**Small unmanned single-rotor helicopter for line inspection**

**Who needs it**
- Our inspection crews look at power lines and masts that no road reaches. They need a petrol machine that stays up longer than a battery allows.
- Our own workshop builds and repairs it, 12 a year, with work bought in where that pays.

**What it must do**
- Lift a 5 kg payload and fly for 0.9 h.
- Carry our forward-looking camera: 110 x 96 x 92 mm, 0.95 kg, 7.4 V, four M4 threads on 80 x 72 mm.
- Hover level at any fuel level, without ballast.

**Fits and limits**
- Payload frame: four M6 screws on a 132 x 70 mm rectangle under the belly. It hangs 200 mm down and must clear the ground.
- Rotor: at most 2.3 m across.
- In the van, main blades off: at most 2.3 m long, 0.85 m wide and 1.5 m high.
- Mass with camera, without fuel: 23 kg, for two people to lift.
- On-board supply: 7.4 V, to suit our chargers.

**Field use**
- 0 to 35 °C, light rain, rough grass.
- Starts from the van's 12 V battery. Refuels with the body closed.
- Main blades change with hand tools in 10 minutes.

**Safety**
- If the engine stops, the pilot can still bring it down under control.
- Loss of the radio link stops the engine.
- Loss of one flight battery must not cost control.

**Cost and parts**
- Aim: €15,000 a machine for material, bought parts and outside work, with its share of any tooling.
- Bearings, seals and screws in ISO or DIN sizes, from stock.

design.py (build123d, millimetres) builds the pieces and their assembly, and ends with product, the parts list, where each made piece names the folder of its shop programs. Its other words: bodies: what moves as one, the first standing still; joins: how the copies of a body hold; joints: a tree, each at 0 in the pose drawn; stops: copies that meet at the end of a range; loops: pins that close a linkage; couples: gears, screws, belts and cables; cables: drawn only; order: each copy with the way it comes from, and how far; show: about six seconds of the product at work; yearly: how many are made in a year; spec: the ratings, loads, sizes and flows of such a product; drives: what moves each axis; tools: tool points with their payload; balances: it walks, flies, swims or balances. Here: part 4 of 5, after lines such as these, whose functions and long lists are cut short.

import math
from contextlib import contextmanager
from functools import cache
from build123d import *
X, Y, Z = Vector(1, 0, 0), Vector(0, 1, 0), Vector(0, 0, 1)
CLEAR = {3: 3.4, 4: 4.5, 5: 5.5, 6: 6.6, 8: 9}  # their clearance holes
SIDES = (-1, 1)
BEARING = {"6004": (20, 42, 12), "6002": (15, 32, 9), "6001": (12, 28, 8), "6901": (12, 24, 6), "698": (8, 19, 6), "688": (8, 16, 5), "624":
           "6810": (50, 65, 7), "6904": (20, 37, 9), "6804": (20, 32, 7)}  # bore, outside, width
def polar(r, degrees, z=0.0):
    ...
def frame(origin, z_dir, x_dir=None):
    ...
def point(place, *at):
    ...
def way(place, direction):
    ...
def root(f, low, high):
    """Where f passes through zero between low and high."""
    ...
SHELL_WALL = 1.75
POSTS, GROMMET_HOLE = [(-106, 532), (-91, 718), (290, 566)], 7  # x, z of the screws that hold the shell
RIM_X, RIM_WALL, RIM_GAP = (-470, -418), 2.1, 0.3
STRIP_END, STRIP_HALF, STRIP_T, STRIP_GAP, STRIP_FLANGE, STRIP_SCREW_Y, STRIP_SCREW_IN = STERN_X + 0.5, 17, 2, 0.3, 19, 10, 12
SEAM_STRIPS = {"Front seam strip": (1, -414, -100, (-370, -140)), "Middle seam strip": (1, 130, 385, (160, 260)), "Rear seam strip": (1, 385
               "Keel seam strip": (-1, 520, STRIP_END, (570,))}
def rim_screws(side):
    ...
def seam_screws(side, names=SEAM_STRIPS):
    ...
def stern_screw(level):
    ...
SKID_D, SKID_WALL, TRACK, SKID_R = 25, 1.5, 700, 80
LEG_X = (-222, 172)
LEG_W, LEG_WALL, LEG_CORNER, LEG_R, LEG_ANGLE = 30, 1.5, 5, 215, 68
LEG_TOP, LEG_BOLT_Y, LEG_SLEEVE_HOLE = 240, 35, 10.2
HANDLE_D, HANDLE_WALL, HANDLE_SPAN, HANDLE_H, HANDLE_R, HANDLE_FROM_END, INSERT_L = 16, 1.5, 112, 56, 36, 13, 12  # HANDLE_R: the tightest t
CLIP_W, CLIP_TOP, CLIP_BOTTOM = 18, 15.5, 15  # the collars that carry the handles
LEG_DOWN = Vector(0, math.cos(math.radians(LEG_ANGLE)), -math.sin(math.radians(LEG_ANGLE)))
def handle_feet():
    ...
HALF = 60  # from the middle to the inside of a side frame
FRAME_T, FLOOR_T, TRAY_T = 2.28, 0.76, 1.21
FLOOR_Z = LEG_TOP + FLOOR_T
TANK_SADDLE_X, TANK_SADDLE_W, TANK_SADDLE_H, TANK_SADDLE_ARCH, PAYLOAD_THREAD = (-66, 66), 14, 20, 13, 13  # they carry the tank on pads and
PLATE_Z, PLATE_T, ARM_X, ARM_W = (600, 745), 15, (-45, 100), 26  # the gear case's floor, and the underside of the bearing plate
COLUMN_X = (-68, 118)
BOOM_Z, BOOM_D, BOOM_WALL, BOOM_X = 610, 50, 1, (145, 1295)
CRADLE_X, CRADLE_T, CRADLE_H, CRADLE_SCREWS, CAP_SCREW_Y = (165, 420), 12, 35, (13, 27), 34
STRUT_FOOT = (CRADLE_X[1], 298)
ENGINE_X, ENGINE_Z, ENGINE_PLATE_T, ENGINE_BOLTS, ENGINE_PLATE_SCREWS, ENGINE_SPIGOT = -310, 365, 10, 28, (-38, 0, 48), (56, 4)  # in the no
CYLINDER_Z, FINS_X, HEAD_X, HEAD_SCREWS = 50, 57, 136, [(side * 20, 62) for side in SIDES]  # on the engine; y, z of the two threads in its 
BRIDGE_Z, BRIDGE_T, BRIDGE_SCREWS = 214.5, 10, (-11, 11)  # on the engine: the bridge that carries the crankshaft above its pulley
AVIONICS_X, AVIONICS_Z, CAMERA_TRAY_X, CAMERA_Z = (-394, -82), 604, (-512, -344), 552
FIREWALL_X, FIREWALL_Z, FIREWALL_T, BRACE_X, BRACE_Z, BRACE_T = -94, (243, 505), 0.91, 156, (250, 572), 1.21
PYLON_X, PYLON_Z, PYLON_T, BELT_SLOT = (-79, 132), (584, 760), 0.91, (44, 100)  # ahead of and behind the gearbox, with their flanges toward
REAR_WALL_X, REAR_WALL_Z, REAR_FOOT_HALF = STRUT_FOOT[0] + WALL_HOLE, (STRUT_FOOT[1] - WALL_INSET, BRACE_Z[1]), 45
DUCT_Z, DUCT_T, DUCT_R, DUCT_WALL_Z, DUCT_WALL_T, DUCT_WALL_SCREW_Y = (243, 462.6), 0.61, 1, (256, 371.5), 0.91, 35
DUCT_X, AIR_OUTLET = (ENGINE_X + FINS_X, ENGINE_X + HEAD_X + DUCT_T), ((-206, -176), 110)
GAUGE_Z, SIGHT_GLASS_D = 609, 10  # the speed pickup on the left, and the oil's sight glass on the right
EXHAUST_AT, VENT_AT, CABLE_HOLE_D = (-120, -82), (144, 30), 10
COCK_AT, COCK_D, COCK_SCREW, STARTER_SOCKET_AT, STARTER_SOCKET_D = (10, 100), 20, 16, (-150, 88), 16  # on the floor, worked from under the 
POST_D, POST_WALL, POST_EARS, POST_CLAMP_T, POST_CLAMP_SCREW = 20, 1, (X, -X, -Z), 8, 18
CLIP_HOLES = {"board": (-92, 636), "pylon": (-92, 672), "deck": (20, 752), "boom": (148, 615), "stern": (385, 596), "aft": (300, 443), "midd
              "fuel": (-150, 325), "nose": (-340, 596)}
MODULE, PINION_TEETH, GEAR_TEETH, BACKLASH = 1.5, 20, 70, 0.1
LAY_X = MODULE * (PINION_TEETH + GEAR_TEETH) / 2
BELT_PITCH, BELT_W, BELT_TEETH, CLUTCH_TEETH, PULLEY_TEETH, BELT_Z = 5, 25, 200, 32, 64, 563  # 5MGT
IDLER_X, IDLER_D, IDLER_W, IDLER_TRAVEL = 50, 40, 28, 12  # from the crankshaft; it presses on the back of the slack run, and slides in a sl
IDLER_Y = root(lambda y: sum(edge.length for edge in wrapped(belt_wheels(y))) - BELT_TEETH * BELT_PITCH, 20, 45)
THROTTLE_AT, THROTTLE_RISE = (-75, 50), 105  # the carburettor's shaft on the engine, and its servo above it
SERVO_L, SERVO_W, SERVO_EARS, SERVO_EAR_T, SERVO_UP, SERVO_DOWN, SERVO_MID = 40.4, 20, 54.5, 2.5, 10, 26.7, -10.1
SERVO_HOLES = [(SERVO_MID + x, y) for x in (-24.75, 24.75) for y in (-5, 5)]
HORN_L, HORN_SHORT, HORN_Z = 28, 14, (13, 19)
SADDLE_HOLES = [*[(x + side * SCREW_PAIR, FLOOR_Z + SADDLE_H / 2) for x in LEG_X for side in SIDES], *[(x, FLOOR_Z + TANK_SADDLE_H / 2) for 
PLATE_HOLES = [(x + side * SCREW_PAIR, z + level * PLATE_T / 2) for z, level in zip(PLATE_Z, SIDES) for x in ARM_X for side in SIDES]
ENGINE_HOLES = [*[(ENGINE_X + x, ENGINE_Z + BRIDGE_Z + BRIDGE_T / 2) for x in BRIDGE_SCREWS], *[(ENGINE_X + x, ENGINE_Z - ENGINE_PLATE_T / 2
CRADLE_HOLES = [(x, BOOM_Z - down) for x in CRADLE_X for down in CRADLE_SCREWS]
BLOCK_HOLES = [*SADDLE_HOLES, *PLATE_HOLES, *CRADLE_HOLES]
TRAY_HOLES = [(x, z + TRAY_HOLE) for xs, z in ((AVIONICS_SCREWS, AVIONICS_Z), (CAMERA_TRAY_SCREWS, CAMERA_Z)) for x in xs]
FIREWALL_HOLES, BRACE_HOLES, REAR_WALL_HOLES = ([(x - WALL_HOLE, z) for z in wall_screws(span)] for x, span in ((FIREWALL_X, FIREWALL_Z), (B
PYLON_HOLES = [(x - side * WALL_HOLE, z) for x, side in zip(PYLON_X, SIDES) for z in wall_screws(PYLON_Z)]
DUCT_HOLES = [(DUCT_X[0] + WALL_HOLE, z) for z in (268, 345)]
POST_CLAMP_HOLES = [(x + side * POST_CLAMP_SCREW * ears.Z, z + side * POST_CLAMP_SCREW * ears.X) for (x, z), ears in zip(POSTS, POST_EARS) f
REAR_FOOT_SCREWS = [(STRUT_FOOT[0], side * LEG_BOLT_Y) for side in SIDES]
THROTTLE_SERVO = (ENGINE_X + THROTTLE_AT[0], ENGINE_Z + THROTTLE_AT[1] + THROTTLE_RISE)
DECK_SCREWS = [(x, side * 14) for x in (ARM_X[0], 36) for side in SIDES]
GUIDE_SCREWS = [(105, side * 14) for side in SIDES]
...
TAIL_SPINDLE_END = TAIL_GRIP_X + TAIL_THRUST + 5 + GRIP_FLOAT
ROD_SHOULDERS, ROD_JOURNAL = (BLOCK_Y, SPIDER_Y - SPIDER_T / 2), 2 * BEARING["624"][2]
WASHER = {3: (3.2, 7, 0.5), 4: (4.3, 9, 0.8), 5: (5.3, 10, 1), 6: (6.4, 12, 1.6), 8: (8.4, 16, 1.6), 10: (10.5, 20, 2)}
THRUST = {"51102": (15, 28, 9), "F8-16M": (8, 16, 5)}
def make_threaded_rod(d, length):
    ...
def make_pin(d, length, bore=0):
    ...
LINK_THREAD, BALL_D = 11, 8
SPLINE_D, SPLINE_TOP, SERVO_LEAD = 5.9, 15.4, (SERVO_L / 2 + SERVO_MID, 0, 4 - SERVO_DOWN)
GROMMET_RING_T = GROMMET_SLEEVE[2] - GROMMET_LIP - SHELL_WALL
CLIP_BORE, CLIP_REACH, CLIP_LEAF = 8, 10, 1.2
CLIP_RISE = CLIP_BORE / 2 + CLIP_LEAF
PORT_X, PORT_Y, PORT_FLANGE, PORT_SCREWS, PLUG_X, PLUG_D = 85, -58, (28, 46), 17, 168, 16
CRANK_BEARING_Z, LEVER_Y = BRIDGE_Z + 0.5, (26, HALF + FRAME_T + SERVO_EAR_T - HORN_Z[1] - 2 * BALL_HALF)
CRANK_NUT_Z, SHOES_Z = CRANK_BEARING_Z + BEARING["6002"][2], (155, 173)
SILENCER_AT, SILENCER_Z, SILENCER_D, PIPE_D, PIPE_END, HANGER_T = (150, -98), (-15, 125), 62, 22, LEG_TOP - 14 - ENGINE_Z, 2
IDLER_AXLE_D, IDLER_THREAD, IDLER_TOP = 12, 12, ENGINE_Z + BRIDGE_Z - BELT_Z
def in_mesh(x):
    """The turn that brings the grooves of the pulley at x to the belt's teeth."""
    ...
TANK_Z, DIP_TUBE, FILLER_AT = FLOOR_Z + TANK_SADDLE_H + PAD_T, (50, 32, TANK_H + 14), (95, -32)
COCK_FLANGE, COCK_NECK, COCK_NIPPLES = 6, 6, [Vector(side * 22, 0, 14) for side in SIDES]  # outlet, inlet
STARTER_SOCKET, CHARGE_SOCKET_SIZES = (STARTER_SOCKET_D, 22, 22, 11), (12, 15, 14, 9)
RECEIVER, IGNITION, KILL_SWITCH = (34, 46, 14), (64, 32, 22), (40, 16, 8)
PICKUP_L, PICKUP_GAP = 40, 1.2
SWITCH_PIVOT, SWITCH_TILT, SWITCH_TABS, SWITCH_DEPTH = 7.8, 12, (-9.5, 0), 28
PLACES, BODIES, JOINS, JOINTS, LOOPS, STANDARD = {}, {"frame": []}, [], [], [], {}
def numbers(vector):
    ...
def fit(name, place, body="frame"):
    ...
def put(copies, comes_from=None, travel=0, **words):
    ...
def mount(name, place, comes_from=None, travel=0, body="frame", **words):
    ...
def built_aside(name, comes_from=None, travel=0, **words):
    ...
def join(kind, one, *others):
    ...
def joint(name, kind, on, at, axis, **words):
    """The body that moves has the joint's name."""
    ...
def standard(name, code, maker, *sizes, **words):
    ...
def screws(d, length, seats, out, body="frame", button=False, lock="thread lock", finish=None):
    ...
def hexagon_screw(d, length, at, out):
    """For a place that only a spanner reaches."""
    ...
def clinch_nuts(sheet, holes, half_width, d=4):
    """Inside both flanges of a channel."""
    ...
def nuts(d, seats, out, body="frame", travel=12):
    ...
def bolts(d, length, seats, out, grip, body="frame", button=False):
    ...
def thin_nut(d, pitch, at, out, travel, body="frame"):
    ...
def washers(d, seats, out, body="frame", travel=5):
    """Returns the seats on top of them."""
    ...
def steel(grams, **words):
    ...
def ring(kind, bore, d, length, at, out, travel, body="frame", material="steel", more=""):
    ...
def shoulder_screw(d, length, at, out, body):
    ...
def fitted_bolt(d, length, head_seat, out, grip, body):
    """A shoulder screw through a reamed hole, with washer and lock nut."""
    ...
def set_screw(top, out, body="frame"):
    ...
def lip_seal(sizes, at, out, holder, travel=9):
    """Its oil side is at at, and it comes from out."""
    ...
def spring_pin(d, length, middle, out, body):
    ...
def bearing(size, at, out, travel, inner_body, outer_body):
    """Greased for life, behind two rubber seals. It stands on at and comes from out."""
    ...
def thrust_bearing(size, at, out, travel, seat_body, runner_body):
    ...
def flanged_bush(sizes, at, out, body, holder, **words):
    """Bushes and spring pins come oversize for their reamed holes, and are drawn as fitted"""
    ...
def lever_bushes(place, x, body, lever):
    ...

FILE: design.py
def link_end(centre, axis, toward, ball_body, eye_body, travel=LINK_THREAD + 2):
    along = (toward - centre).normalized()
    put([fit("Link eye", frame(centre, axis - along * axis.dot(along), along), eye_body), fit("Link ball", frame(centre, axis), ball_body)], -along, travel)


def threaded_rod(length, middle, along, body):
    return fit(standard(f"Threaded rod M4x{length}", f"ROD M4x{length}", make_threaded_rod, 4, length, finish="stainless steel"), frame(middle + along * length / 2, along), body)


def ball_screw(end, length=20):
    centre, axis, body = end
    screws(3, length, [centre + axis * BALL_HALF], axis, body)


def ball_link(name, one, other, comes_from, travel, screw_lengths=(20, 20)):
    """A rod with a ball link at each end. An end is its centre, the way to its screw's head, and the body that it is screwed to."""
    along = other[0] - one[0]
    with built_aside(name, comes_from, travel):
        put(threaded_rod(5 * round((along.length - 15) / 5), one[0] + along / 2, along.normalized(), name))
        for (centre, axis, body), far in ((one, other[0]), (other, one[0])):
            link_end(centre, axis, far, body, name)
    for end, length in zip((one, other), screw_lengths):
        ball_screw(end, length)
    joint(name, "ball", one[2], one[0], along.normalized())
    LOOPS.append({"type": "ball", "between": [name, other[2]], "at": numbers(other[0]), "axis": numbers(other[1])})


SERVO_PLACES = {}


def servo(name, place, plate, throw, screwed_from, travel=40):
    """screwed_from: 1 if its ears lie on the plate, -1 if they lie under it."""
    up = way(place, Z)
    SERVO_PLACES[name] = place
    put([fit("Servo case", place), fit("Servo output", place, name)], up * screwed_from, travel)
    seats = washers(3, [point(place, x, y, SERVO_EAR_T * (screwed_from > 0)) for x, y in SERVO_HOLES], up * screwed_from)
    bolts(3, 12, seats, up * screwed_from, WASHER[3][2] + SERVO_EAR_T + plate)
    joint(name, "hinge", "frame", place.position, up, range=[-throw, throw])


def servo_horn(name, heading, **words):
    place = SERVO_PLACES[name]
    up = way(place, Z)
    join("press", BODIES[name][0], mount("Servo horn", place * Rot(0, 0, heading), up, 5, name, **words))  # a spline
    screws(3, 8, [point(place, 0, 0, HORN_Z[1])], up, name)


def landing_gear():
    legs = [mount("Cross tube", Pos(LEG_X[0], 0, 0))]
    skids = [mount("Skid", Pos(0, side * TRACK / 2, SKID_D / 2), -Z, 40) for side in SIDES]
    legs.append(mount("Cross tube", Pos(LEG_X[1], 0, 0), Z, 100))
    for side, skid in zip(SIDES, skids):
        centre, up = Vector(0, side * TRACK / 2, SKID_D / 2), -Vector(0, side * LEG_DOWN.Y, LEG_DOWN.Z)
        for x, leg in zip(LEG_X, legs):
            join("weld", skid, leg)
            for face in SIDES:
                out = X.cross(up) * face
                join("weld", mount("Gusset", frame(centre + X * x + out * SKID_D / 2, out, up.cross(out)), out, 20), skid, leg)
        feet = handle_feet()
        for pair in (feet[:2], feet[2:]):
            (tip_foot, out, up), (inner_foot, *_) = pair
            for at, reach in ((inner_foot, HANDLE_SPAN), (tip_foot, 0)):
                mount("Handle collar", frame(centre + at, out, up.cross(out)), out, reach + HANDLE_FROM_END + CLIP_W)
            with built_aside(f"handle {len(PLACES['Handle collar']) // 2}", up, 20):
                handle = mount("Handle", frame(centre + (tip_foot + inner_foot) / 2 + up * CLIP_TOP, up, out))
                join("weld", handle, *put([fit("Handle insert", frame(centre + at + up * CLIP_TOP, up)) for at in (tip_foot, inner_foot)], -up, INSERT_L + 2))
            screws(5, 40, [centre + at - up * CLIP_BOTTOM for at in (tip_foot, inner_foot)], -up, button=True)
            join("press", skid, mount("Skid plug", frame(centre + tip_foot + out * HANDLE_FROM_END, out), out, 12))
    join("snap", mount("Floor", Pos(0, 0, LEG_TOP), Z, 20), mount("Cable grommet", Pos(*VENT_AT, FLOOR_Z), in_place="threaded"))
    for x in LEG_X:
        mount("Saddle", Pos(x, 0, FLOOR_Z), Z, 20)
        under = [Vector(x, side * LEG_BOLT_Y, LEG_TOP - SKID_D) for side in SIDES]
        for at in under:
            ring("Crush sleeve", CLEAR[6], 10, SKID_D - LEG_WALL, at + Z * (SKID_D - LEG_WALL), -Z, SKID_D, material="aluminium")
        screws(6, 40, washers(6, under, -Z), -Z)
    for x in TANK_SADDLE_X:
        join("glue", mount("Tank saddle", Pos(x, 0, FLOOR_Z), Z, 20), mount("Tank pad", Pos(x, 0, TANK_Z - PAD_T), Z, 5))
        screws(6, 12, washers(6, [(x, side * LEG_BOLT_Y, LEG_TOP) for side in SIDES], -Z), -Z)


def floor_fittings():
    cock = Pos(*COCK_AT, FLOOR_Z)
    mount("Fuel cock", cock, Z, 12)
    screws(3, 6, [(COCK_AT[0] + side * COCK_SCREW, COCK_AT[1], LEG_TOP) for side in SIDES], -Z)
    mount("Fuel tap", cock, -Z, 30, "fuel tap")  # its lever is under the belly
    joint("fuel tap", "hinge", "frame", cock.position, -Z, range=[0, 90], holds_by=["Fuel tap-1", "Fuel cock-1"])
    mount("Starter socket", frame((*STARTER_SOCKET_AT, LEG_TOP), -Z), -Z, 25)
    mount("Panel nut", Pos(*STARTER_SOCKET_AT, FLOOR_Z), Z, 25)


def on_frame(side, holes, out=FRAME_T):
    return [Vector(x, side * (HALF + out), z) for x, z in holes]


def frame_screws(side, holes):
    screws(5, 12, on_frame(side, holes), Y * side, button=True)


# Cable clips on the left and right frame: the hole, the way from the screw to the cable, and the face, outside (1) or inside (-1).
CLIPS = {-1: [("board", Z, 1), ("pylon", Z, 1), ("deck", -Z, 1), ("boom", Z, 1), ("stern", Z, 1), ("aft", Z, -1)],
         1: [*[(hole, Z, 1) for hole in ("board", "pylon", "boom", "stern", "aft", "middle", "nose")], ("high", -X, 1), ("fuel", -Z, 1)]}
CLIP_PLACES = {}


def cable_clips(side):
    for hole, reach, face in CLIPS[side]:
        out = Y * side * face
        CLIP_PLACES[hole, side] = frame(on_frame(side, [CLIP_HOLES[hole]], FRAME_T * (face > 0))[0], out, reach.cross(out))
        mount("Cable clip", CLIP_PLACES[hole, side], out, 12)
        bolts(3, 10, [point(CLIP_PLACES[hole, side], 0, 0, 2 * CLIP_LEAF)], out, FRAME_T + 2 * CLIP_LEAF)


def post_clamps(side):
    return [frame(at, Y, Y.cross(ears)) for at, ears in zip(on_frame(side, POSTS, FRAME_T + POST_CLAMP_T / 2), POST_EARS)]


def side_frame(side):
    with built_aside("left frame" if side < 0 else "right frame", Y * side, 60):
        plate = mount("Side frame", frame(Y * (side * (HALF + FRAME_T / 2) + FRAME_T / 2), -Y, X))
        put([fit("Post clamp", place) for place in post_clamps(side)], Y * side, 10)
        screws(4, 10, on_frame(side, POST_CLAMP_HOLES, 0), Y * -side, button=True)
        cable_clips(side)
        if side > 0:
            servo("throttle", frame(on_frame(side, [THROTTLE_SERVO], FRAME_T + SERVO_EAR_T)[0], -Y, -X), FRAME_T, THROTTLE_THROW, -1)
            servo_horn("throttle", 0)
            for name, at, along in (("Ignition unit", IGNITION_AT, X), ("Kill switch", KILL_SWITCH_AT, Z)):  # by foam tape, like the receiver
                join("glue", plate, mount(name, frame(on_frame(side, [at])[0], Y, along), Y, 10))


THROTTLE_THROW = 37.5
ROTOR = Rot(0, 0, ROTOR_TURN)
LAY = Pos(LAY_X, 0, 0) * Rot(0, 0, 180 - 180 / PINION_TEETH - ROTOR_TURN * GEAR_TEETH / PINION_TEETH)
ENGINE = Pos(ENGINE_X, 0, ENGINE_Z)


def gearbox():
    """Each tight ring is pressed by a sleeve that bears on that ring alone; the bearing plate's lips leave room for it."""
    low, high, top = *PLATE_Z, PLATE_Z[0] + CASE_H

    with built_aside("gearbox", -Y, 140):
        case = mount("Gear case", Pos(0, 0, low))
        lip_seal(CASE_SEAL, Vector(LAY_X, 0, low), -Z, case, PLATE_T + 2)
        layshaft = mount("Layshaft", LAY, Z, 90, "layshaft")
        join("press", layshaft, bearing("6904", point(LAY, 0, 0, LAY_SHOULDER), -Z, 55, "layshaft", "frame")[0])
        keepers = [Vector(x, y, low - PLATE_T) for x, y in KEEPER_SCREWS]
        for at in keepers:
            ring("End washer", 4.3, 12, 1, at, -Z, 4)
        screws(4, 8, [at - Z for at in keepers], -Z, button=True)
        with built_aside("rotor shaft", Z, 90):
            mast = mount("Mast", ROTOR, body="rotor")
            join("press", mast, bearing("6004", Z * low, -Z, 55, "rotor", "frame")[0])
        mount("Main gear", ROTOR * Pos(0, 0, GEAR_Z), Z, MAST_TOP - GEAR_Z + 5, "rotor")
        dowel = standard("Dowel pin 3x8", "ISO2338 3x8", make_pin, 3, 8)
        join("press", case, *put([fit(dowel, Pos(*at, top + COVER_T - 8)) for at in COVER_DOWELS], Z, 10))
        with built_aside("gear cover", Z, MAST_TOP - top + 5):
            cover = mount("Gear cover", Pos(0, 0, top))
            for x, sizes in COVER_SEALS:
                lip_seal(sizes, Vector(x, 0, top + COVER_BOSS - sizes[2]), Z, cover)
        screws(3, 8, [at + Z * (top + COVER_T) for at in COVER_SCREWS], Z)
        mount("Filler plug", Pos(FILLER_PLUG_AT + Z * (top + COVER_BOSS)), Z, 10)
        fitted_bolt(FITTED_BOLT, GEAR_FLATS, point(ROTOR, 0, GEAR_FLATS / 2, GEAR_Z + GEAR_BOLT), way(ROTOR, Y), GEAR_FLATS, "rotor")
        mount("Tail drive pulley", LAY * Pos(0, 0, TAIL_DRIVE_Z), Z, 90, "layshaft")
        join("press", layshaft, spring_pin(4, 24, point(LAY, 0, 0, TAIL_DRIVE_Z + DRIVE_PIN), way(LAY, Y), "layshaft"))
        put([fit("Column", Pos(x, 0, low)) for x in COLUMN_X], Z, 10)
        screws(5, 16, [(x, 0, low - PLATE_T + COLUMN_SCREW_SUNK) for x in COLUMN_X], -Z)
        with built_aside("upper bearing plate", Z, MAST_TOP - high + 5):
            plate = mount("Bearing plate", frame(Z * high, -Z, X))
            for (x, size, lip), body, copy in zip(PLATE_SEATS, ("rotor", "layshaft"), (mast, layshaft)):
                inner, outer = bearing(size, Vector(x, 0, high + BEARING[size][2]), -Z, 15, body, "frame")
                join("press", plate, outer)
                join("press", copy, inner)
        screws(5, 16, [(x, 0, high + PLATE_T - COLUMN_SCREW_SUNK) for x in COLUMN_X], Z)
        pulley = Pos(LAY_X, 0, 0) * in_mesh(LAY_X)
        ring("Spacer sleeve", LAY_D, 24, LAY_SPACER, point(LAY, 0, 0, LAY_SHOULDER - BEARING["6904"][2]), -Z, 45, "layshaft")
        with built_aside("belt pulley", -Z, 35):
            rim = mount("Belt pulley", pulley, body="layshaft")
            inner, outer = bearing("6804", point(LAY, 0, 0, PULLEY_BEARING_Z), Z, 10, "layshaft", "layshaft")
            ring("Spacer sleeve", LAY_D, 24, LAY_SPACER, point(LAY, 0, 0, PULLEY_BEARING_Z), -Z, 25, "layshaft")
            with built_aside("freewheel", -Z, 20):
                races = put([fit("Freewheel inner race", LAY * Pos(0, 0, FREEWHEEL_Z), "layshaft"), fit("Freewheel outer race", pulley * Pos(0, 0, FREEWHEEL_Z), "layshaft")])
                join("glue", races[1], mount("Pulley key", pulley * Pos(PULLEY_KEY_X, 0, FREEWHEEL_Z), way(pulley, X), 4, "layshaft"))
        join("press", rim, outer, races[1])
        join("press", layshaft, inner, races[0])
        join("glue", layshaft, mount("Layshaft key", LAY * Pos(LAY_D / 2 - KEY_DEPTH, 0, FREEWHEEL_Z), -Z, 20, "layshaft"))
        join("snap", layshaft, mount("Layshaft circlip", LAY * Pos(0, 0, FREEWHEEL_Z - CIRCLIP[LAY_D][1]), -Z, 6, "layshaft"))
    frame_screws(1, PLATE_HOLES)
    mount("Sight glass", frame((0, HALF + FRAME_T, GAUGE_Z), Y), Y, 10)
    joint("rotor", "hinge", "frame", Z * HUB_Z, Z)
    joint("layshaft", "hinge", "frame", (LAY_X, 0, GEAR_Z), Z)


def engine():
    with built_aside("engine", -Y, 140):
        mount("Engine plate", ENGINE)
        put([fit("Engine case", ENGINE), fit("Crankshaft", ENGINE, "crank"), fit("Throttle lever", ENGINE * frame((THROTTLE_AT[0], LEVER_Y[0], THROTTLE_AT[1]), Y, -X), "throttle lever")], Z, 30)
        screws(6, 20, [point(ENGINE, a * ENGINE_BOLTS, b * ENGINE_BOLTS, -ENGINE_PLATE_T) for a in SIDES for b in SIDES], -Z)
        with built_aside("duct wall", -Z, 20):
            clinch_nuts(mount("Duct wall", frame(X * DUCT_X[0], X, Z)), DUCT_HOLES, HALF - DUCT_T - DUCT_WALL_T)
        screws(4, 8, [(DUCT_X[0] + DUCT_WALL_T, side * DUCT_WALL_SCREW_Y, ENGINE_Z - ENGINE_PLATE_T / 2) for side in SIDES], X, button=True)
        mount("Air duct", frame(X * DUCT_X[1], -X, Z), X, 85)
        screws(4, 6, [point(ENGINE, HEAD_X + DUCT_T, y, z) for y, z in HEAD_SCREWS], X, button=True, lock="all-metal locking thread")
        mount("Fan", ENGINE * Pos(0, 0, FAN_Z), Z, 135, "crank")
        mount("Fan shroud", ENGINE, Z, 140)
        screws(3, 8, washers(3, [point(ENGINE, x, y, BACKPLATE_Z + SHROUD_H + SHROUD_T) for x, y in SHROUD_SCREWS], Z), Z)
        put([fit("Clutch hub", ENGINE, "crank"), fit("Clutch drum", ENGINE * in_mesh(ENGINE_X), "crank")], Z, 105)
        bearing("6002", point(ENGINE, 0, 0, CRANK_BEARING_Z), Z, 22, "crank", "frame")
        thin_nut(10, 1, washers(10, [point(ENGINE, 0, 0, CRANK_NUT_Z)], Z, "crank", 12)[0], Z, 10, "crank")
    mount("Main belt", Pos(0, 0, BELT_Z), in_place="threaded")  # laid over the flanges with the engine held a little aft
    frame_screws(1, ENGINE_HOLES[len(BRIDGE_SCREWS):])
    mount("Engine bridge", ENGINE * frame(Z * (BRIDGE_Z + BRIDGE_T), -Z, X), Z, 25)
    frame_screws(1, ENGINE_HOLES[:len(BRIDGE_SCREWS)])
    idler = Pos(ENGINE_X + IDLER_X, IDLER_Y, BELT_Z)
    put([fit("Idler axle", idler), fit("Idler roller", idler, "idler")], Y, 60)
    hexagon_screw(6, 20, washers(6, [point(idler, 0, 0, IDLER_TOP + BRIDGE_T)], Z)[0], Z)
    joint("idler", "hinge", "frame", idler.position, Z)
    x, y = ENGINE_X + THROTTLE_AT[0], LEVER_Y[1] + BALL_HALF
    joint("crank", "hinge", "frame", point(ENGINE, 0, 0, FAN_Z), Z)
    joint("throttle lever", "hinge", "frame", (x, LEVER_Y[0], ENGINE_Z + THROTTLE_AT[1]), Y)
    ball_link("throttle link", (Vector(x - HORN_L, y, THROTTLE_SERVO[1]), -Y, "throttle"), (Vector(x - HORN_L, y, ENGINE_Z + THROTTLE_AT[1]), Y, "throttle lever"), -X, 40)


def wall_bolts(side):
    screws(4, 8, on_frame(side, FIREWALL_HOLES + BRACE_HOLES + REAR_WALL_HOLES[1:] + PYLON_HOLES + DUCT_HOLES), Y * side, button=True)


def cross_walls():
    for name, x, holes, t in (("Firewall", FIREWALL_X, FIREWALL_HOLES, FIREWALL_T), ("Cross brace", BRACE_X, BRACE_HOLES, BRACE_T)):
        with built_aside(name.lower(), -Y, 130):
            clinch_nuts(mount(name, frame(X * x, -X, Z)), holes, HALF - t)
    for x, side, holes in zip(PYLON_X, SIDES, (PYLON_HOLES[:3], PYLON_HOLES[3:])):
        with built_aside("front pylon brace" if side < 0 else "rear pylon brace", path=[[0, -8, 0], [20 * side, 0, 0], [0, -130, 0]]):
            clinch_nuts(mount("Pylon brace", frame(X * x, X * -side, Z)), holes, HALF - PYLON_T)
    with built_aside("rear wall", -Y, 130):
        wall = mount("Rear wall", frame(X * REAR_WALL_X, -X, Z))
        clinch_nuts(wall, REAR_WALL_HOLES[1:], HALF - BRACE_T)
        clinch_nuts(wall, [STRUT_FOOT], HALF - BRACE_T, 5)
    bolts(4, 10, [(x, y, LEG_TOP) for x, y in REAR_FOOT_SCREWS], -Z, FLOOR_T + BRACE_T, button=True)
    wall_bolts(1)
    place = frame((REAR_WALL_X, 0, SPARK_BATTERY_Z), X, Y)
    pad, battery = mount("Ignition battery pad", place, X, 10), mount("Ignition battery", place * Pos(0, 0, PAD_T), X, 20)
    join("glue", pad, wall, battery)
    join("tie", battery, mount("Ignition battery strap", place * Pos(0, 0, BRACE_T - TRAY_T), in_place="tied"))


def tank():
    place = Pos(0, 0, TANK_Z)
    copy = mount("Fuel tank", place, -Y, 130)
    join("tie", mount("Tank strap", place, in_place="tied"), copy, "Tank saddle-1", "Tank saddle-2")  # closed by hook and loop, like the battery's straps


def along_boom(x):
    return frame((x, 0, BOOM_Z), X, Y)


TRAY_TOP, BOARD_Z = AVIONICS_Z + TRAY_T, AVIONICS_Z + TRAY_T + MOUNT_H


def tray_bolts(side):
    screws(4, 10, on_frame(side, TRAY_HOLES), Y * side, button=True, lock=None)
    nuts(4, on_frame(side, TRAY_HOLES, -TRAY_T), Y * -side, travel=7)


def trays():
    for x in CRADLE_X:
        mount("Boom cradle", along_boom(x), -Y, 130)
    frame_screws(1, CRADLE_HOLES)
    with built_aside("avionics", -Y, 130):
        tray = mount("Avionics tray", Pos(0, 0, AVIONICS_Z))
        put([fit("Board mount", Pos(BOARD_X + x, y, TRAY_TOP)) for x, y in BOARD_HOLES], Z, 8)
        nuts(3, [(BOARD_X + x, y, AVIONICS_Z) for x, y in BOARD_HOLES], -Z)
        put([fit("Battery stop", frame((BATTERY_X + side * BATTERY[0] / 2, 0, TRAY_TOP), Z, X * side)) for side in SIDES], Z, 12)
        bolts(3, 10, [(x, y, TRAY_TOP + STOP_T) for x, y in STOP_SCREWS], Z, STOP_T + TRAY_T)
        mount("Control board", Pos(BOARD_X, 0, BOARD_Z), Z, 20)
        screws(3, 5, [(BOARD_X + x, y, BOARD_Z + BOARD_T) for x, y in BOARD_HOLES], Z)
        join("glue", tray, mount("Receiver", Pos(*RECEIVER_AT, TRAY_TOP), Z, 25), mount("Battery pad", Pos(BATTERY_X, 0, TRAY_TOP), Z, 25))  # by foam tape
    mount("Camera tray", Pos(0, 0, CAMERA_Z), -Y, 130)
    tray_bolts(1)


def close_frame():
    side_frame(-1)
    hanger = ENGINE_HOLES[-1]
    frame_screws(-1, [*BLOCK_HOLES, *ENGINE_HOLES[:-1]])
    tray_bolts(-1)
    wall_bolts(-1)
    for k, (x, z) in enumerate(POSTS):
        with built_aside(f"post {k + 1}", -Y, post_half(x < 0) + 90):
            post = mount("Front post" if x < 0 else "Rear post", frame((x, 0, z), Y))
            join("glue", post, *[mount("Post end", frame((x, side * post_half(x < 0), z), Y * side), Y * side, POST_SHANK + 2) for side in SIDES])
        join("clamp", post, *[f"Post clamp-{k + 1 + n}" for n in (0, len(POSTS))])
        for place in (post_clamps(side)[k] for side in SIDES):
            screws(3, 12, [point(place, POST_PINCH[0], -POST_PINCH[1], 0)], way(place, X))
    mount("Speed pickup", frame((0, -GEAR_TIP_R - PICKUP_GAP, GAUGE_Z), -Y), -Y, 12)
    thin_nut(8, 1, washers(8, [(0, -HALF - FRAME_T, GAUGE_Z)], -Y, travel=PICKUP_L)[0], -Y, PICKUP_L)
    mount("Silencer", ENGINE, path=[[0, -3, 0], [0, 0, 16], [0, -90, 0]])
    screws(5, 16, [point(ENGINE, PORT_X, PORT_Y - 5, CYLINDER_Z + side * PORT_SCREWS) for side in SIDES], -Y, lock="all-metal locking thread")
    screws(5, 12, on_frame(-1, [hanger], FRAME_T + HANGER_T), -Y, button=True)
    mount("Heat shield", ENGINE * frame((SILENCER_AT[0], SHIELD_Y, 0), Y, Z), -Y, 30)
    screws(4, 6, [point(ENGINE, SILENCER_AT[0], SHIELD_Y, z) for z in SHIELD_SCREWS], -Y, button=True, lock="all-metal locking thread")
    with built_aside("camera", path=[[0, 0, 10], [-110, 0, 0]]):
        mount("Camera", Pos(CAMERA_X, 0, CAMERA_Z + TRAY_T + CAMERA_MOUNT[1]))
        put([fit("Camera mount", Pos(x, y, CAMERA_Z + TRAY_T)) for x, y in CAMERA_SCREWS], -Z, 10)
    nuts(4, [(x, y, CAMERA_Z) for x, y in CAMERA_SCREWS], -Z, travel=7)
    batteries = [mount("Battery", Pos(BATTERY_X, 0, TRAY_TOP + PAD_T + k * BATTERY[2]), Z, 60) for k in range(2)]
    for x in BATTERY_STRAPS:
        join("tie", mount("Battery strap", Pos(BATTERY_X + x, 0, TRAY_TOP), in_place="tied"), *batteries)


SWASH, STAR = Pos(0, 0, SWASH_Z), ROTOR * Pos(0, 0, SWASH_Z)


def swashplate():
    ring_ends = [(polar(LOWER_BALL_R, turn, SWASH_Z), polar(1, turn), "lower ring") for turn in SERVO_TURNS]
    with built_aside("servo deck", Z, MAST_TOP - DECK_Z + 5):
        mount("Servo deck", Pos(0, 0, DECK_Z))
        for k, turn in enumerate(SERVO_TURNS):
            out, across = polar(1, turn), polar(1, turn + 90)
            servo(f"swash servo {k + 1}", frame(out * (DECK_OUT + SERVO_EAR_T) + across * HORN_L + Z * SERVO_Z, -out, across), DECK_T, SERVO_THROW, -1, 25)
            servo_horn(f"swash servo {k + 1}", 180)
            ball_link(f"servo link {k + 1}", (polar(LOWER_BALL_R, turn, SERVO_Z), -out, f"swash servo {k + 1}"), ring_ends[k], Z, 30, [20])
    screws(4, 10, [(x, y, DECK_Z + DECK_T) for x, y in DECK_SCREWS], Z, button=True)
    with built_aside("swashplate", Z, MAST_TOP - SWASH_Z + 15):
        lower = mount("Lower ring", SWASH, body="lower ring")
        inner, outer = bearing("6810", point(SWASH, 0, 0, 3.5), -Z, 10, "upper ring", "lower ring")
        screws(4, 8, [point(SWASH, polar(KEEPER_R, turn, RING_Z[0])) for turn in KEEPER_TURNS], -Z, "lower ring", button=True)
        hub = mount("Swash hub", STAR, -Z, 18, "upper ring")
        race = put([fit("Swash ball", STAR, "collective"), fit("Swash seat", STAR, "upper ring")], Z, 18)[1]
        mount("Upper ring", STAR, Z, 8, "upper ring")
        screws(3, 25, [point(STAR, polar(STAR_SCREW_R, turn, STAR_Z[1])) for turn in STAR_SCREW_TURNS], Z, "upper ring")
    join("press", lower, outer)
    join("press", hub, inner, race)
    joint("collective", "slide", "rotor", SWASH.position, Z)
    joint("upper ring", "ball", "collective", SWASH.position, Z)
    joint("lower ring", "hinge", "upper ring", SWASH.position, Z)
    mount("Swash guide", Pos(0, 0, DECK_Z), X, 40)
    screws(4, 10, [(x, y, DECK_Z + DECK_T) for x, y in GUIDE_SCREWS], Z, button=True)
    for end in ring_ends:
        ball_screw(end)
    anchor = Vector(GUIDE_X - BALL_HALF, RADIUS_LINK_L, SWASH_Z)
    ball_link("radius link", (anchor, -X, "frame"), (Vector(anchor.X, 0, SWASH_Z), X, "lower ring"), Z, 30, (25, 20))
    nuts(3, [anchor + X * (BALL_HALF + DECK_T)], X)


TAIL = Pos(TAIL_X, 0, TAIL_Z)
TAIL_UP, TAIL_LEAD = Z.rotate(Axis.Y, TAIL_TURN), (-X).rotate(Axis.Y, TAIL_TURN)


def on_shaft(y):
    return Vector(TAIL_X, y, TAIL_Z)

def tail_head():
    """Hub and grips."""
    hub = frame(on_shaft(TAIL_HUB_Y), TAIL_UP, Y)
    mount("Tail hub", hub, body="tail rotor")
    for k, side in enumerate((1, -1)):
        body, out = f"tail grip {k + 1}", TAIL_UP * side
        grip = frame(hub.position, out, Y) * Rot(0, 0, -TAIL_MID_PITCH)
        at = lambda z: hub.position + out * (TAIL_GRIP_X + z)
        with built_aside(body, out, 26):
            holder = mount("Tail grip", grip, body=body)
            first = bearing("688", at(TAIL_WEB[0]), -out, 8, "tail rotor", body)
            ring("Spacer sleeve", TAIL_SPINDLE_D, 10, TAIL_WEB[1] - TAIL_WEB[0], at(TAIL_WEB[0]), out, 58, "tail rotor")
            second = bearing("688", at(TAIL_WEB[1]), out, 50, "tail rotor", body)
        ring("Shim ring", 12, 16, 0.5, at(TAIL_THRUST - 0.5), out, 45, body)
        thrust_bearing("F8-16M", at(TAIL_THRUST), out, 45, body, "tail rotor")
        ring("End washer", 5.3, 14, 1.5, at(TAIL_SPINDLE_END - TAIL_GRIP_X), out, 40, "tail rotor")
        screws(5, 12, [at(TAIL_SPINDLE_END - TAIL_GRIP_X + 1.5)], out, "tail rotor")
        join("press", holder, first[1], second[1])
        joint(body, "hinge", "tail rotor", at(0), out)
        yield grip


def tail_unit():
    shaft = frame(on_shaft(0), Y, TAIL_LEAD.cross(Y))
    housing = mount("Tail housing", TAIL)
    with built_aside("tail shaft", Y, 80):
        spindle = mount("Tail shaft", shaft, body="tail rotor")
        inner, outer = bearing("6901", on_shaft(HOUSING_Y[1]), -Y, 78, "tail rotor", "frame")
    join("press", housing, outer)
    join("press", spindle, inner, bearing("6901", on_shaft(HOUSING_Y[0] + 6), -Y, 12, "tail rotor", "frame")[0])
    ring("Shim ring", 12, 16, 0.5, on_shaft(HOUSING_Y[0]), -Y, 6, "tail rotor")
    join("snap", "Tail shaft-1", mount("Circlip", shaft * Pos(0, 0, CLIP_GROOVE[1] - 1), -Y, 6, "tail rotor"))
    mount("Tail pulley", frame(on_shaft(TAIL_BELT_Y), Y, TAIL_LEAD), Y, 95, "tail rotor")
    with built_aside("tail head", Y, 26):
        grips = list(tail_head())
    for y, flat in SHAFT_FLATS:
        set_screw(on_shaft(y) + TAIL_LEAD * (flat + 6), TAIL_LEAD, "tail rotor")
    thin_nut(10, 1, on_shaft(TAIL_HUB_Y + TAIL_HUB_FLAT), Y, 10, "tail rotor")
    dowel = standard("Dowel pin 3x60", "hardened dowel pin DIN 6325, 3 m6 x 60", make_pin, 3, 60, **steel(3.3))
    join("press", "Tail hub-1", mount(dowel, frame(on_shaft(TAIL_HUB_Y - TAIL_HUB_FLAT) + TAIL_UP * TAIL_PIN_X, Y), Y, 26, "tail rotor"))
    mount("Tail servo bracket", TAIL, -Y, 10)
    screws(3, 8, [point(TAIL, x, HOUSING_Y[0] - BRACKET_T, z) for x, z in BRACKET_SCREWS], -Y)
    servo("tail servo", TAIL * Pos(TAIL_SERVO_X, TAIL_SERVO_Y, SHELF_Z), BRACKET_T, TAIL_SERVO_THROW, 1)
    with built_aside("pitch rod", -Y, 235):
        mount("Pitch rod", shaft, body="tail pitch")
        rings = [bearing("624", on_shaft(BLOCK_Y - step), -Y, 20, "tail pitch", "pitch block") for step in (0, ROD_JOURNAL / 2)]
        nuts(4, [on_shaft(BLOCK_Y - ROD_JOURNAL)], -Y, "tail pitch")
        join("press", mount("Pitch block", frame(on_shaft(BLOCK_Y), -Y, X), -Y, 20, "pitch block"), *[outer for inner, outer in rings])
        screws(3, 8, washers(3, [on_shaft(BLOCK_Y) + X * side * BLOCK_KEEPER_R for side in SIDES], Y, "pitch block"), Y, "pitch block")
    servo_horn("tail servo", 0, turn={"at": numbers(SERVO_PLACES["tail servo"].position), "axis": numbers(Z), "angle": -80})
    pin = point(TAIL, 0, TAIL_SERVO_Y, SHELF_Z + HORN_Z[1])
    shoulder_screw(4, 6, pin, Z, "tail servo")
    spider = frame(on_shaft(SPIDER_Y), -Y, TAIL_UP)
    mount("Pitch spider", spider, Y, 18, "tail pitch")
    nuts(4, [on_shaft(SPIDER_Y + SPIDER_T / 2)], Y, "tail pitch")
    joint("tail rotor", "hinge", "frame", on_shaft(TAIL_BELT_Y), -Y)
    joint("tail pitch", "slide", "tail rotor", on_shaft(SPIDER_Y), Y)
    joint("pitch block", "hinge", "tail pitch", on_shaft(BLOCK_Y), Y)
    LOOPS.append({"type": "slot", "between": ["pitch block", "tail servo"], "at": numbers(pin), "axis": numbers(Z), "along": numbers(X)})
    for k, (side, grip) in enumerate(zip((1, -1), grips)):
        ball_link(f"tail link {k + 1}", (point(spider, side * TAIL_BALL_X, side * TAIL_BALL_Y, 0), TAIL_LEAD * side, "tail pitch"),
                  (point(grip, 0, TAIL_BALL_Y, TAIL_BALL_X), way(grip, Y), f"tail grip {k + 1}"), TAIL_LEAD * side, 20, (20, 18))
    return grips


TAIL_SERVO_THROW = 19.5


def blade_with_bushes(name, bush, place, stations, body):
    up = way(place, Z)
    with built_aside(f"{body} blade", way(place, X), 90):
        copy = mount(name, place, body=body)
        if name == "Main blade":
            join("glue", copy, *[mount("Root cheek", place * Pos(0, 0, z), up * side, 10, body) for side, z in ((1, WOOD_ROOT_T / 2), (-1, -ROOT_T / 2))])
            leads = [mount(kind, place * in_groove(along), -up, 12, body) for kind, along in (("Nose strip", 0), *[("Trim weight", side * (NOSE_STRIP_L + TRIM_L + 1) / 2) for side in SIDES])]
            filler = mount("Groove filler", place, body=body, in_place="poured")
            for lead_piece in leads:
                join("glue", lead_piece, copy, filler)
        join("glue", copy, *put([fit(bush, place * Pos(x, 0, 0), body) for x in stations], up, 22))
        for side in SIDES if name == "Tail blade" else ():
            join("glue", copy, mount("Tail fork pad", place * frame(X * TAIL_BOLT, X, Z * side), up * side, 5, body))


JACK_COLLAR_X = TAIL_X - HOUSING_HALF - JACK_GAP - STERN_COLLAR_L / 2


def tail():
    ear_z = BOOM_Z - EAR_BOLT
    with built_aside("tail", X, 320):
        boom = mount("Boom", Pos(0, 0, BOOM_Z))
        with built_aside("bulkhead", X, BOOM_X[1] - BULKHEAD_X + 30):
            mount("Bulkhead", frame(X * BULKHEAD_X, X, Y))
            collars = [mount("Stern collar", along_boom(BULKHEAD_X - STERN_COLLAR_L / 2), -X, 10)]
            screws(4, 10, [(BULKHEAD_X + BULKHEAD_T, side * STERN_SCREW_Y, BOOM_Z) for side in SIDES], X, button=True)
            for name, (y, z) in SWITCHES.items():
                place = frame((BULKHEAD_X, y, z), X, Z)
                case, lever = put([fit("Switch case", place), fit("Switch lever", place * Pos(0, 0, SWITCH_PIVOT) * Rot(0, -SWITCH_TILT, 0), name)], -X, 35)
                thin_nut(12, 1, (BULKHEAD_X + BULKHEAD_T, y, z), X, 32)
                joint(name, "hinge", "frame", point(place, 0, 0, SWITCH_PIVOT), way(place, Y), range=[0, 2 * SWITCH_TILT], holds_by=[lever, case])
            mount("Charge socket", frame((BULKHEAD_X + BULKHEAD_T, *CHARGE_SOCKET), X, Z), X, 16)
            thin_nut(12, 1, (BULKHEAD_X, *CHARGE_SOCKET), -X, 16)
            mount("Fuel valve", frame((BULKHEAD_X, *FUEL_VALVE), X, Z), -X, 12)
            thin_nut(10, 1, (BULKHEAD_X + BULKHEAD_T, *FUEL_VALVE), X, 10)
        collars += [mount(name, along_boom(x), X, BOOM_X[1] - x + 15) for name, x in (*[("Boom collar", x) for x in COLLAR_X], ("Stern collar", JACK_COLLAR_X))]
        with built_aside("tail unit", X, BOOM_X[1] - TAIL_X + 100):
            grips = tail_unit()
        join("clamp", boom, *collars, "Tail housing-1")
        join("glue", boom, mount("Tail cone", along_boom(BOOM_X[1]), X, 24))
        down = (Vector(STRUT_FOOT[0], 0, STRUT_FOOT[1]) - Vector(STRUT_TOP[0], 0, STRUT_TOP[1])).normalized()
        for side in SIDES:
            top = Vector(STRUT_TOP[0], side * (EAR_HALF + THIN_WALL), STRUT_TOP[1])
            mount("Strut", frame(top, down.cross(Y * side), down), down * STRUT_L + Y * side * STRUT_SPLAY, 290)
        bolts(5, 30, [(COLLAR_X[1], -EAR_HALF - 2 * THIN_WALL, ear_z)], -Y, 2 * EAR_HALF + 4 * THIN_WALL)
        mount("Hoop guard", frame((0, 0, 0), -Y, X), -Z, 260)
        bolts(5, 25, [(x, -EAR_HALF, ear_z) for x in (BULKHEAD_X - STERN_COLLAR_L / 2, COLLAR_X[0], COLLAR_X[2], JACK_COLLAR_X, TAIL_X)], -Y, 2 * EAR_HALF)
        screws(4, 16, [(TAIL_X, HOUSING_PAD, BOOM_Z)], Y)
        hexagon_screw(4, JACK_L, (TAIL_X - HOUSING_HALF - JACK_L, STERN_SCREW_Y, BOOM_Z), -X)
    for k, x in enumerate(CRADLE_X):
        join("clamp", boom, mount("Boom cap", along_boom(x), Z, 35), f"Boom cradle-{k + 1}")
        set_screw((x, 0, BOOM_Z + BOOM_D / 2 + 4), Z)
        screws(5, 20, [(x, side * CAP_SCREW_Y, BOOM_Z + CAP_EAR) for side in SIDES], Z)
    for side in SIDES:
        screws(5, 12, on_frame(side, [STRUT_FOOT], FRAME_T + 2 * THIN_WALL), Y * side, button=True)
    join("snap", boom, *[mount("Cable grommet", frame((x, -BOOM_D / 2, BOOM_Z), -Y), in_place="threaded") for x in CABLE_HOLE_X])
    mount("Tail belt", Pos(), in_place="threaded")  # endless: it is hung on the drive pulley before the bearing plate goes on, and drawn through brace and bulkhead as a loop
    return grips


HEAD = ROTOR * Pos(0, 0, HUB_Z)
BAR = HEAD * Pos(0, 0, BAR_Z) * Rot(BAR_TILT, 0, 0)


def grip_frame(pitch):
    """x along the blade, y toward its leading edge."""
    return Rot(0, -PRECONE, 0) * Rot(pitch, 0, 0)


def mixer_frame(tilt, lever):
    return Pos(0, 0, BAR_Z) * Rot(tilt, 0, 0) * Pos(BEAM_W / 2 + 1, MIXER_PIVOT, 0) * Rot(lever, 0, 0) * frame((0, 0, 0), X, Y)


def head_linkage(tilt):
    """The mixing lever's angle and the blade's pitch with the bar tilted, on the side that is drawn at +x."""
    star_ball = polar(STAR_BALL_R, STAR_PHASE, SWASH_Z + STAR_BALL_Z - HUB_Z)
    ball = lambda k, tilt, lever: point(mixer_frame(tilt, lever), MIXER_BALLS[k], 0, LEVER_T + BALL_HALF)
    push = lambda tilt, lever: (ball(1, tilt, lever) - star_ball).length
    link = lambda tilt, lever, pitch: (ball(0, tilt, lever) - point(grip_frame(pitch), *HORN_BALL, 0)).length
    lever = root(lambda lever: push(tilt, lever) - push(0, 0), -45, 45)
    return lever, root(lambda pitch: link(tilt, lever, pitch) - link(0, 0, MID_PITCH), -25, 30)


def blade_grip(half, pitch, body):
    blade_place = half * grip_frame(pitch)
    place, out = blade_place * frame((0, 0, 0), X, -Z), way(blade_place, X)
    at = lambda z: point(place, 0, 0, BARREL_X + z)
    with built_aside(body, out, SHANK_L + 3):
        barrel = mount("Grip barrel", place, body=body)
        first = bearing("6002", at(GRIP_WEB[0]), -out, 11, "teeter", body)
        thrust_bearing("51102", at(GRIP_WEB[1]), out, 34, body, "teeter")
        backing = GRIP_WEB[1] + THRUST["51102"][2]
        ring("Support washer", SPINDLE_D, 25, 2, at(backing), out, 26, "teeter")
        ring("Spacer sleeve", SPINDLE_D, 20, OUTER_BEARING - backing - 2, at(backing + 2), out, 24, "teeter")
        second = bearing("6002", at(OUTER_BEARING), out, 15, "teeter", body)
        join("press", barrel, first[1], second[1])
        mount("Spindle", half * grip_frame(0) * frame((0, 0, 0), X, -Z), -out, 52, "teeter")
        ring("Spacer sleeve", SHANK_D, 20, BARREL_X - YOKE_END, at(0), -out, 28, "teeter")
        ring("End washer", 8.4, 20, 3, point(place, 0, 0, SPINDLE_END), out, 8, "teeter")
        screws(8, 20, [point(place, 0, 0, SPINDLE_END + 3)], out, "teeter")
        mount("Blade cuff", place, out, 14, body)
        screws(4, 40, [point(place, hole + Z * (BARREL_X + CUFF_SCREW_SEAT)) for hole in CUFF_SCREWS], -out, body)
        mount("Pitch horn", blade_place, way(place, Y), 10, body)
        screws(4, 12, [point(blade_place, x, BARREL_FLAT + HORN_FOOT, 0) for x in HORN_SCREWS], way(place, Y), body)
    fitted_bolt(FITTED_BOLT, 2 * YOKE_H, point(half, feather_axis() * SPINDLE_BOLT - Y * YOKE_H), -way(half, Y), 2 * YOKE_H, "teeter")
    joint(body, "hinge", "teeter", at(0), out)
    return blade_place


def scissors():
    pivot, ball = Vector(SCISSOR_PIVOT[0], 0, SCISSOR_PIVOT[1]), Vector(SCISSOR_BALL[0], 0, SWASH_Z + STAR_BALL_Z - HUB_Z)
    knee = (pivot + ball) / 2 + (ball - pivot).normalized().cross(Y) * math.sqrt(SCISSOR_L ** 2 - ((ball - pivot).length / 2) ** 2)
    arm, link, across = HEAD * frame(pivot + Y * (POST_HALF + 1), Y, knee - pivot), HEAD * frame(knee + Y * SCISSOR_BALL[1], Y, ball - knee), way(HEAD, Y)
    centre = point(link, SCISSOR_L, 0, 0)
    with built_aside("scissors", across, 30):
        put(threaded_rod(16, point(link, SCISSOR_L - LINK_SHANK, 0, 0), way(link, X), "scissor link"))
        mount("Scissor link", link, -way(link, X), 10, "scissor link")
        link_end(centre, across, link.position, "upper ring", "scissor link")
        with built_aside("scissor arm", across, 10):
            copy = mount("Scissor arm", arm, body="scissor arm")
            for x in (0, SCISSOR_L):
                lever_bushes(arm, x, "scissor arm", copy)
        shoulder_screw(5, 10, point(arm, SCISSOR_L, 0, -1), across, "scissor link")
    shoulder_screw(5, 10, point(arm, 0, 0, -1), across, "rotor")
    screws(3, 20, [centre + across * BALL_HALF], across, "upper ring")
    joint("scissor arm", "hinge", "rotor", arm.position, across)
    joint("scissor link", "hinge", "scissor arm", point(arm, SCISSOR_L, 0, 0), across)
    LOOPS.append({"type": "ball", "between": ["scissor link", "upper ring"], "at": numbers(centre), "axis": numbers(across)})


def damper(name, half, tilt):
    """The two oil dampers give 0.1 N m s/rad, so that the bar follows the mast in a second and a half"""
    out, rod_body = -way(half, X), f"{name} rod"
    foot = point(half, -POST_HALF - BALL_HALF, *DAMPER_ON_POST)
    head = point(half * Pos(0, 0, BAR_Z) * Rot(tilt, 0, 0), -BEAM_W / 2 - BALL_HALF, *DAMPER_ON_BEAM)
    along = (head - foot).normalized()
    with built_aside(name, out, 12):
        put([fit("Damper body", frame(foot, along), name), fit("Damper rod", frame(head, -along), rod_body)])
        link_end(foot, out, head, "rotor", name)
        link_end(head, out, foot, "bar", rod_body)
    for end in ((foot, out, "rotor"), (head, out, "bar")):
        ball_screw(end)
    joint(name, "ball", "rotor", foot, along)
    joint(rod_body, "slide", name, head, along)
    LOOPS.append({"type": "ball", "between": [rod_body, "bar"], "at": numbers(head), "axis": numbers(out)})


def rotor_head():
    along, across = way(HEAD, X), way(HEAD, Y)
    mount("Head post", HEAD, Z, 85, "rotor")
    fitted_bolt(FITTED_BOLT, 2 * POST_HALF, point(HEAD, 0, POST_HALF, HEAD_BOLT_Z), across, 2 * POST_HALF, "rotor")
    scissors()
    with built_aside("hub", Z, BAR_Z + 35):
        hub = mount("Hub", HEAD, body="teeter")
        for side in SIDES:
            flanged_bush((TEETER_PIN, 10, 9.5, 15), point(HEAD, 0, side * (POST_HALF + 1.05), 0), across * -side, "teeter", hub, path=[numbers(across * -side * 11), [0, 0, 30]])
    fitted_bolt(TEETER_PIN, 50, point(HEAD, 0, 25, 0), across, 50, "rotor")
    joint("teeter", "hinge", "rotor", HEAD.position, across, range=[-TEETER, TEETER], holds_by="load")  # the air sets it
    halves = [HEAD * Rot(0, 0, turn) for turn in (0, 180)]
    tilts = (BAR_TILT, -BAR_TILT)
    levers, pitches = zip(*[head_linkage(tilt) for tilt in tilts])
    blades = [blade_grip(half, pitch, f"grip {k + 1}") for k, (half, pitch) in enumerate(zip(halves, pitches))]
    beam, inside = mount("Bar beam", BAR, Z, 50, "bar"), BEAM_W / 2 - BEARING["698"][2]
    for out in (along, -along):
        ring("Spacer sleeve", BAR_PIN, 11, inside - TONGUE_T / 2, BAR.position + out * TONGUE_T / 2, out, 10, "rotor")
        join("press", beam, bearing("698", BAR.position + out * inside, out, 8, "rotor", "bar")[1])
        ring("Spacer sleeve", BAR_PIN, 11, 15 - BEAM_W / 2, BAR.position + out * BEAM_W / 2, out, 4, "rotor")
    fitted_bolt(BAR_PIN, 30, BAR.position + along * 15, along, 30, "rotor")
    joint("bar", "hinge", "rotor", BAR.position, along, range=[-BAR_SWING - BAR_TILT, BAR_SWING - BAR_TILT], holds_by="load")  # its own spin sets it
    for k, (half, tilt) in enumerate(zip(halves, tilts)):
        damper(f"damper {k + 1}", half, tilt)
    for k, (half, tilt, lever, blade_place) in enumerate(zip(halves, tilts, levers, blades)):
        body, place, out = f"mixer {k + 1}", half * mixer_frame(tilt, lever), way(half, X)
        with built_aside(body, out, 6):
            lever_bushes(place, 0, body, mount("Mixing lever", place, body=body))
        shoulder_screw(5, 10, point(place, 0, 0, -1), out, "bar")
        joint(body, "hinge", "bar", place.position, out)
        inner, outer = (point(place, x, 0, LEVER_T + BALL_HALF) for x in MIXER_BALLS)
        star = point(half, polar(STAR_BALL_R, STAR_PHASE, SWASH_Z + STAR_BALL_Z - HUB_Z))
        ball_link(f"pitch link {k + 1}", (inner, out, body), (point(blade_place, *HORN_BALL, 0), -way(blade_place, X), f"grip {k + 1}"), way(half, Y), 70)
        ball_link(f"push rod {k + 1}", (star, way(half, polar(1, STAR_PHASE)), "upper ring"), (outer, out, body), way(half, Y), 30)
    return blades


def bar_arms():
    for side in SIDES:
        arm = BAR * frame((0, 0, 0), Y * side, X * side)
        out, across = way(arm, Z), way(arm, X)
        with built_aside(f"bar arm {1 + (side > 0)}", out, BAR_SOCKET + 3):
            tube = mount("Bar rod", arm, body="bar")
            join("glue", tube, "Bar beam-1", mount("Bar weight", BAR * Rot(0, 0, 90 * side), out, WEIGHT_SOCKET + 3, "bar"))
            join("press", tube, spring_pin(WEIGHT_PIN, 14, point(arm, 0, 0, WEIGHT_AT + WEIGHT_SOCKET / 2), way(arm, Y), "bar"))
        fitted_bolt(BAR_BOLT, BEAM_NECK_W, point(arm, BEAM_NECK_W / 2, 0, BAR_BOLT_Y), across, BEAM_NECK_W, "bar")


BLUE, SHELL_WASHER = "#a5d8f0 paint", (4.3, 12, 1)


def seam_strips():
    for name, (level, start, end, _) in SEAM_STRIPS.items():
        with built_aside(name.lower(), Z * -level, 30):
            strip = mount(name, Pos())
            seats = [(at - normal * (SHELL_WALL + STRIP_GAP + STRIP_T + 0.15), -normal) for side in SIDES for at, normal in seam_screws(side, [name])]
            for at, inward in seats + [(stern_screw(level) - X * STRIP_T, -X)] * (end == STRIP_END):
                join("press", strip, mount("Rim nut", frame(at, inward), inward, 6))


def seam(side):
    for at, normal in seam_screws(side):
        screws(4, 8, [at + normal * 0.05], normal, button=True, lock="nylon patch")


def fuselage():
    for side, name in zip(SIDES, ("Shell left", "Shell right")):
        out = Y * side
        seats = [Vector(x, 0, z) + out * (post_half(x < 0) + POST_NOSE + GROMMET_LIP + SHELL_WALL) for x, z in POSTS]
        with built_aside(name.lower(), out, 330):
            shell = mount(name, Pos())
            join("press", shell, *put([fit("Shell grommet", frame(at - out * SHELL_WALL, -out)) for at in seats], -out, 8))
            join("glue", shell, mount("Left hatch trim" if side < 0 else "Right hatch trim", Pos(), in_place="threaded"))
            for at, normal in rim_screws(side):
                join("press", shell, mount("Rim nut", frame(at - normal * (SHELL_WALL + 0.2), -normal), -normal, 10))
            if side < 0:
                seam_strips()
                seam(side)
        put([fit("Grommet ring", frame(at, out)) for at in seats], out, 6)
        for at in seats:
            ring("Spacer sleeve", *GROMMET_SLEEVE, at - out * (SHELL_WALL + GROMMET_LIP), out, 10)
        put([fit("Shell washer", frame(at + out * GROMMET_RING_T, out)) for at in seats], out, 5)
        screws(4, 16, [at + out * (GROMMET_RING_T + SHELL_WASHER[2]) for at in seats], out, button=True, lock="nylon patch", finish=BLUE)
    seam(1)
    screws(4, 8, [stern_screw(level) + X * BULKHEAD_T for level in SIDES], X, button=True, lock="nylon patch")
    with built_aside("nose", -X, 200):
        join("glue", mount("Rim", Pos()), mount("Glazing", Pos(), X, 200))
    for at, normal in (screw for side in SIDES for screw in rim_screws(side)):
        screws(4, 8, [at + normal * (RIM_GAP + RIM_WALL + 0.1)], normal, button=True, lock="nylon patch")


def blades(main, tail_grips):
    for k, (place, grip) in enumerate(zip(main, tail_grips)):
        blade_with_bushes("Main blade", "Main root bush", place, BLADE_BOLTS, f"grip {k + 1}")
        for x in BLADE_BOLTS:
            fitted_bolt(BLADE_BOLT_HOLE, 30, point(place, x, 0, BOLT_SEAT), way(place, Z), 2 * BOLT_SEAT, f"grip {k + 1}")
        blade_with_bushes("Tail blade", "Tail root bush", grip * frame((0, 0, 0), -X, Z), [TAIL_BOLT], f"tail grip {k + 1}")
        fitted_bolt(TAIL_BOLT_HOLE, 20, point(grip, -TAIL_BOLT_SEAT, 0, TAIL_BOLT), -way(grip, X), 2 * TAIL_BOLT_SEAT, f"tail grip {k + 1}")


landing_gear()
side_frame(1)
frame_screws(1, SADDLE_HOLES)
floor_fittings()
gearbox()
engine()
cross_walls()
tank()
trays()
close_frame()
swashplate()
TAIL_GRIPS = tail()
BLADE_PLACES = rotor_head()
fuselage()
bar_arms()
blades(BLADE_PLACES, TAIL_GRIPS)

FREE = ["rotor", "swash servo 1", "swash servo 2", "swash servo 3", "tail servo", "teeter", "bar"]
for entry in JOINTS:
    if entry["name"] in FREE:
        entry["after"] = {name: 0 for name in FREE if name != entry["name"]}


# ---------------------------------------------------------------- wiring
# Where each keyed plug stands on the board: x, y, turn.
PLUGS = {"battery 1": (-49, -22, 270), "battery 2": (-49, 22, 90), "master switch 1": (-9, -37, 0), "master switch 2": (-9, 37, 0), "charge": (-49, 0, 90), "camera": (16, 23, 0), "receiver": (28, 23, 0),
         "throttle": (34, 39, 0), "pickup": (35, -39, 0), "swash servo 2": (50, 21, 90), "swash servo 1": (50, 7, 90), "swash servo 3": (50, -7, 90), "tail servo": (50, -21, 90)}


def plug(name):
    return Vector(BOARD_X + PLUGS[name][0], PLUGS[name][1], BOARD_Z + BOARD_T)


def cable(d, finish, *stops):
    return {"d": d, "finish": finish, "through": [["frame", numbers(at), numbers(Vector(heading).normalized())] for at, heading in stops]}


def lead(name, d, *stops, finish="black rubber"):
    """From its plug on the board, through the stops."""
    return cable(d, finish, (plug(name), Z), (plug(name) + Z * 14, Z), *stops)


def servo_lead(name, *stops):
    place = SERVO_PLACES[name]
    return lead(name, 2.5, *stops, (point(place, Vector(SERVO_LEAD) + X * 6), -way(place, X)), (point(place, SERVO_LEAD), -way(place, X)), finish="orange plastic")


def clipped(hole, side, heading=X, aside=0):
    """The stop in a clip's eye; aside makes room for a second cable."""
    return point(CLIP_PLACES[hole, side], 0, CLIP_REACH + aside, CLIP_RISE), heading


def stern_lead(name, d, side, aside, end, *stops):
    """Over the frame's edge, and aft along its outside."""
    return lead(name, d, *stops, *[clipped(hole, side, aside=aside) for hole in ("board", "boom", "stern")], (clipped("stern", side, aside=aside)[0] + X * 60, X), (Vector(end) - X * 25, X), (end, X))


def switch_tabs(name, k=0.5):
    y, z = SWITCHES[name]
    return Vector(BULKHEAD_X - SWITCH_DEPTH, y, z + SWITCH_TABS[0] * k)


def hose(*stops):
    return cable(6, "yellow rubber", *stops)


CAMERA_TOP, BATTERY_END = CAMERA_Z + TRAY_T + CAMERA_MOUNT[1] + CAMERA[2], Vector(BATTERY_X + BATTERY[0] / 2, 0, TRAY_TOP + PAD_T + BATTERY[2] / 2)
IGNITION_UNIT, KILL_UNIT = (Pos(at[0], HALF + FRAME_T + size[2] / 2, at[1]) for at, size in ((IGNITION_AT, IGNITION), (KILL_SWITCH_AT, KILL_SWITCH)))
RECEIVER_TOP, SPARK_BATTERY_TOP = Pos(*RECEIVER_AT, TRAY_TOP + RECEIVER[2]), Pos(REAR_WALL_X + PAD_T + SPARK_BATTERY[2] / 2, 0, SPARK_BATTERY_Z + SPARK_BATTERY[1] / 2)
COCK_PORTS, CHARGE_PINS = [at + Vector(*COCK_AT, FLOOR_Z) for at in COCK_NIPPLES], Pos(BULKHEAD_X + BULKHEAD_T - CHARGE_SOCKET_SIZES[2], *CHARGE_SOCKET)
BOOM_IN, BOOM_OUT = CABLE_HOLE_X
CABLES = [
    lead("battery 1", 4, ((-210, -20, 645), (-1, 0.1, 0)), ((-233, -14, 626), (-1, 0.2, -1.3)), (BATTERY_END - Y * 10, -X), finish="red plastic"),
    lead("battery 2", 4, ((-211, 18, 645), (-1, -0.3, 0)), (BATTERY_END + Vector(0, 8, BATTERY[2]), -X), finish="red plastic"),
    lead("receiver", 2.5, ((-140, 28, 655), -X), ((-200, 32, 655), -X), (point(RECEIVER_TOP, 0, 8, 0), -Z)),
    lead("camera", 3, ((-150, 18, 662), -X), ((-195, 18, 668), -X), ((-260, 32, 652), (-1, 0.1, -0.2)), ((-360, 34, 650), (-1, 0, 0.2)), ((-415, 30, 695), -X), ((-440, 30, CAMERA_TOP), -Z)),
    stern_lead("master switch 1", 4, -1, 1.5, switch_tabs("master switch 1"), ((-135, -60, 650), (1, -0.8, 0))),
    stern_lead("master switch 2", 4, 1, -1.9, switch_tabs("master switch 2"), ((-135, 60, 648), (1, 0.8, 0))),
    stern_lead("charge", 3.5, 1, 2.1, point(CHARGE_PINS, 0, 2, 0), ((-178, 18, 648), (0.6, 1, 0)), ((-130, 64, 654), (1, 0.3, -0.1))),
    lead("pickup", 3, ((-118, -58, 668), (0, -0.6, 1)), clipped("pylon", -1, aside=-1.6), ((-25, -115, 660), (0.6, -0.3, -1)), ((0, -104, GAUGE_Z), Y), ((0, -GEAR_TIP_R - PICKUP_GAP - PICKUP_L, GAUGE_Z), Y)),
    servo_lead("throttle", ((-132, 44, 664), (-1, 0.2, 0)), ((-250, 68, 648), (-1, 0, -0.4)), clipped("nose", 1, -X), ((-420, 84, 545), (-0.1, 0.1, -1))),
    servo_lead("swash servo 1", ((-122, -20, 700), (0, -0.4, 1)), ((-114, -62, 774), (0.4, -0.1, 1))),
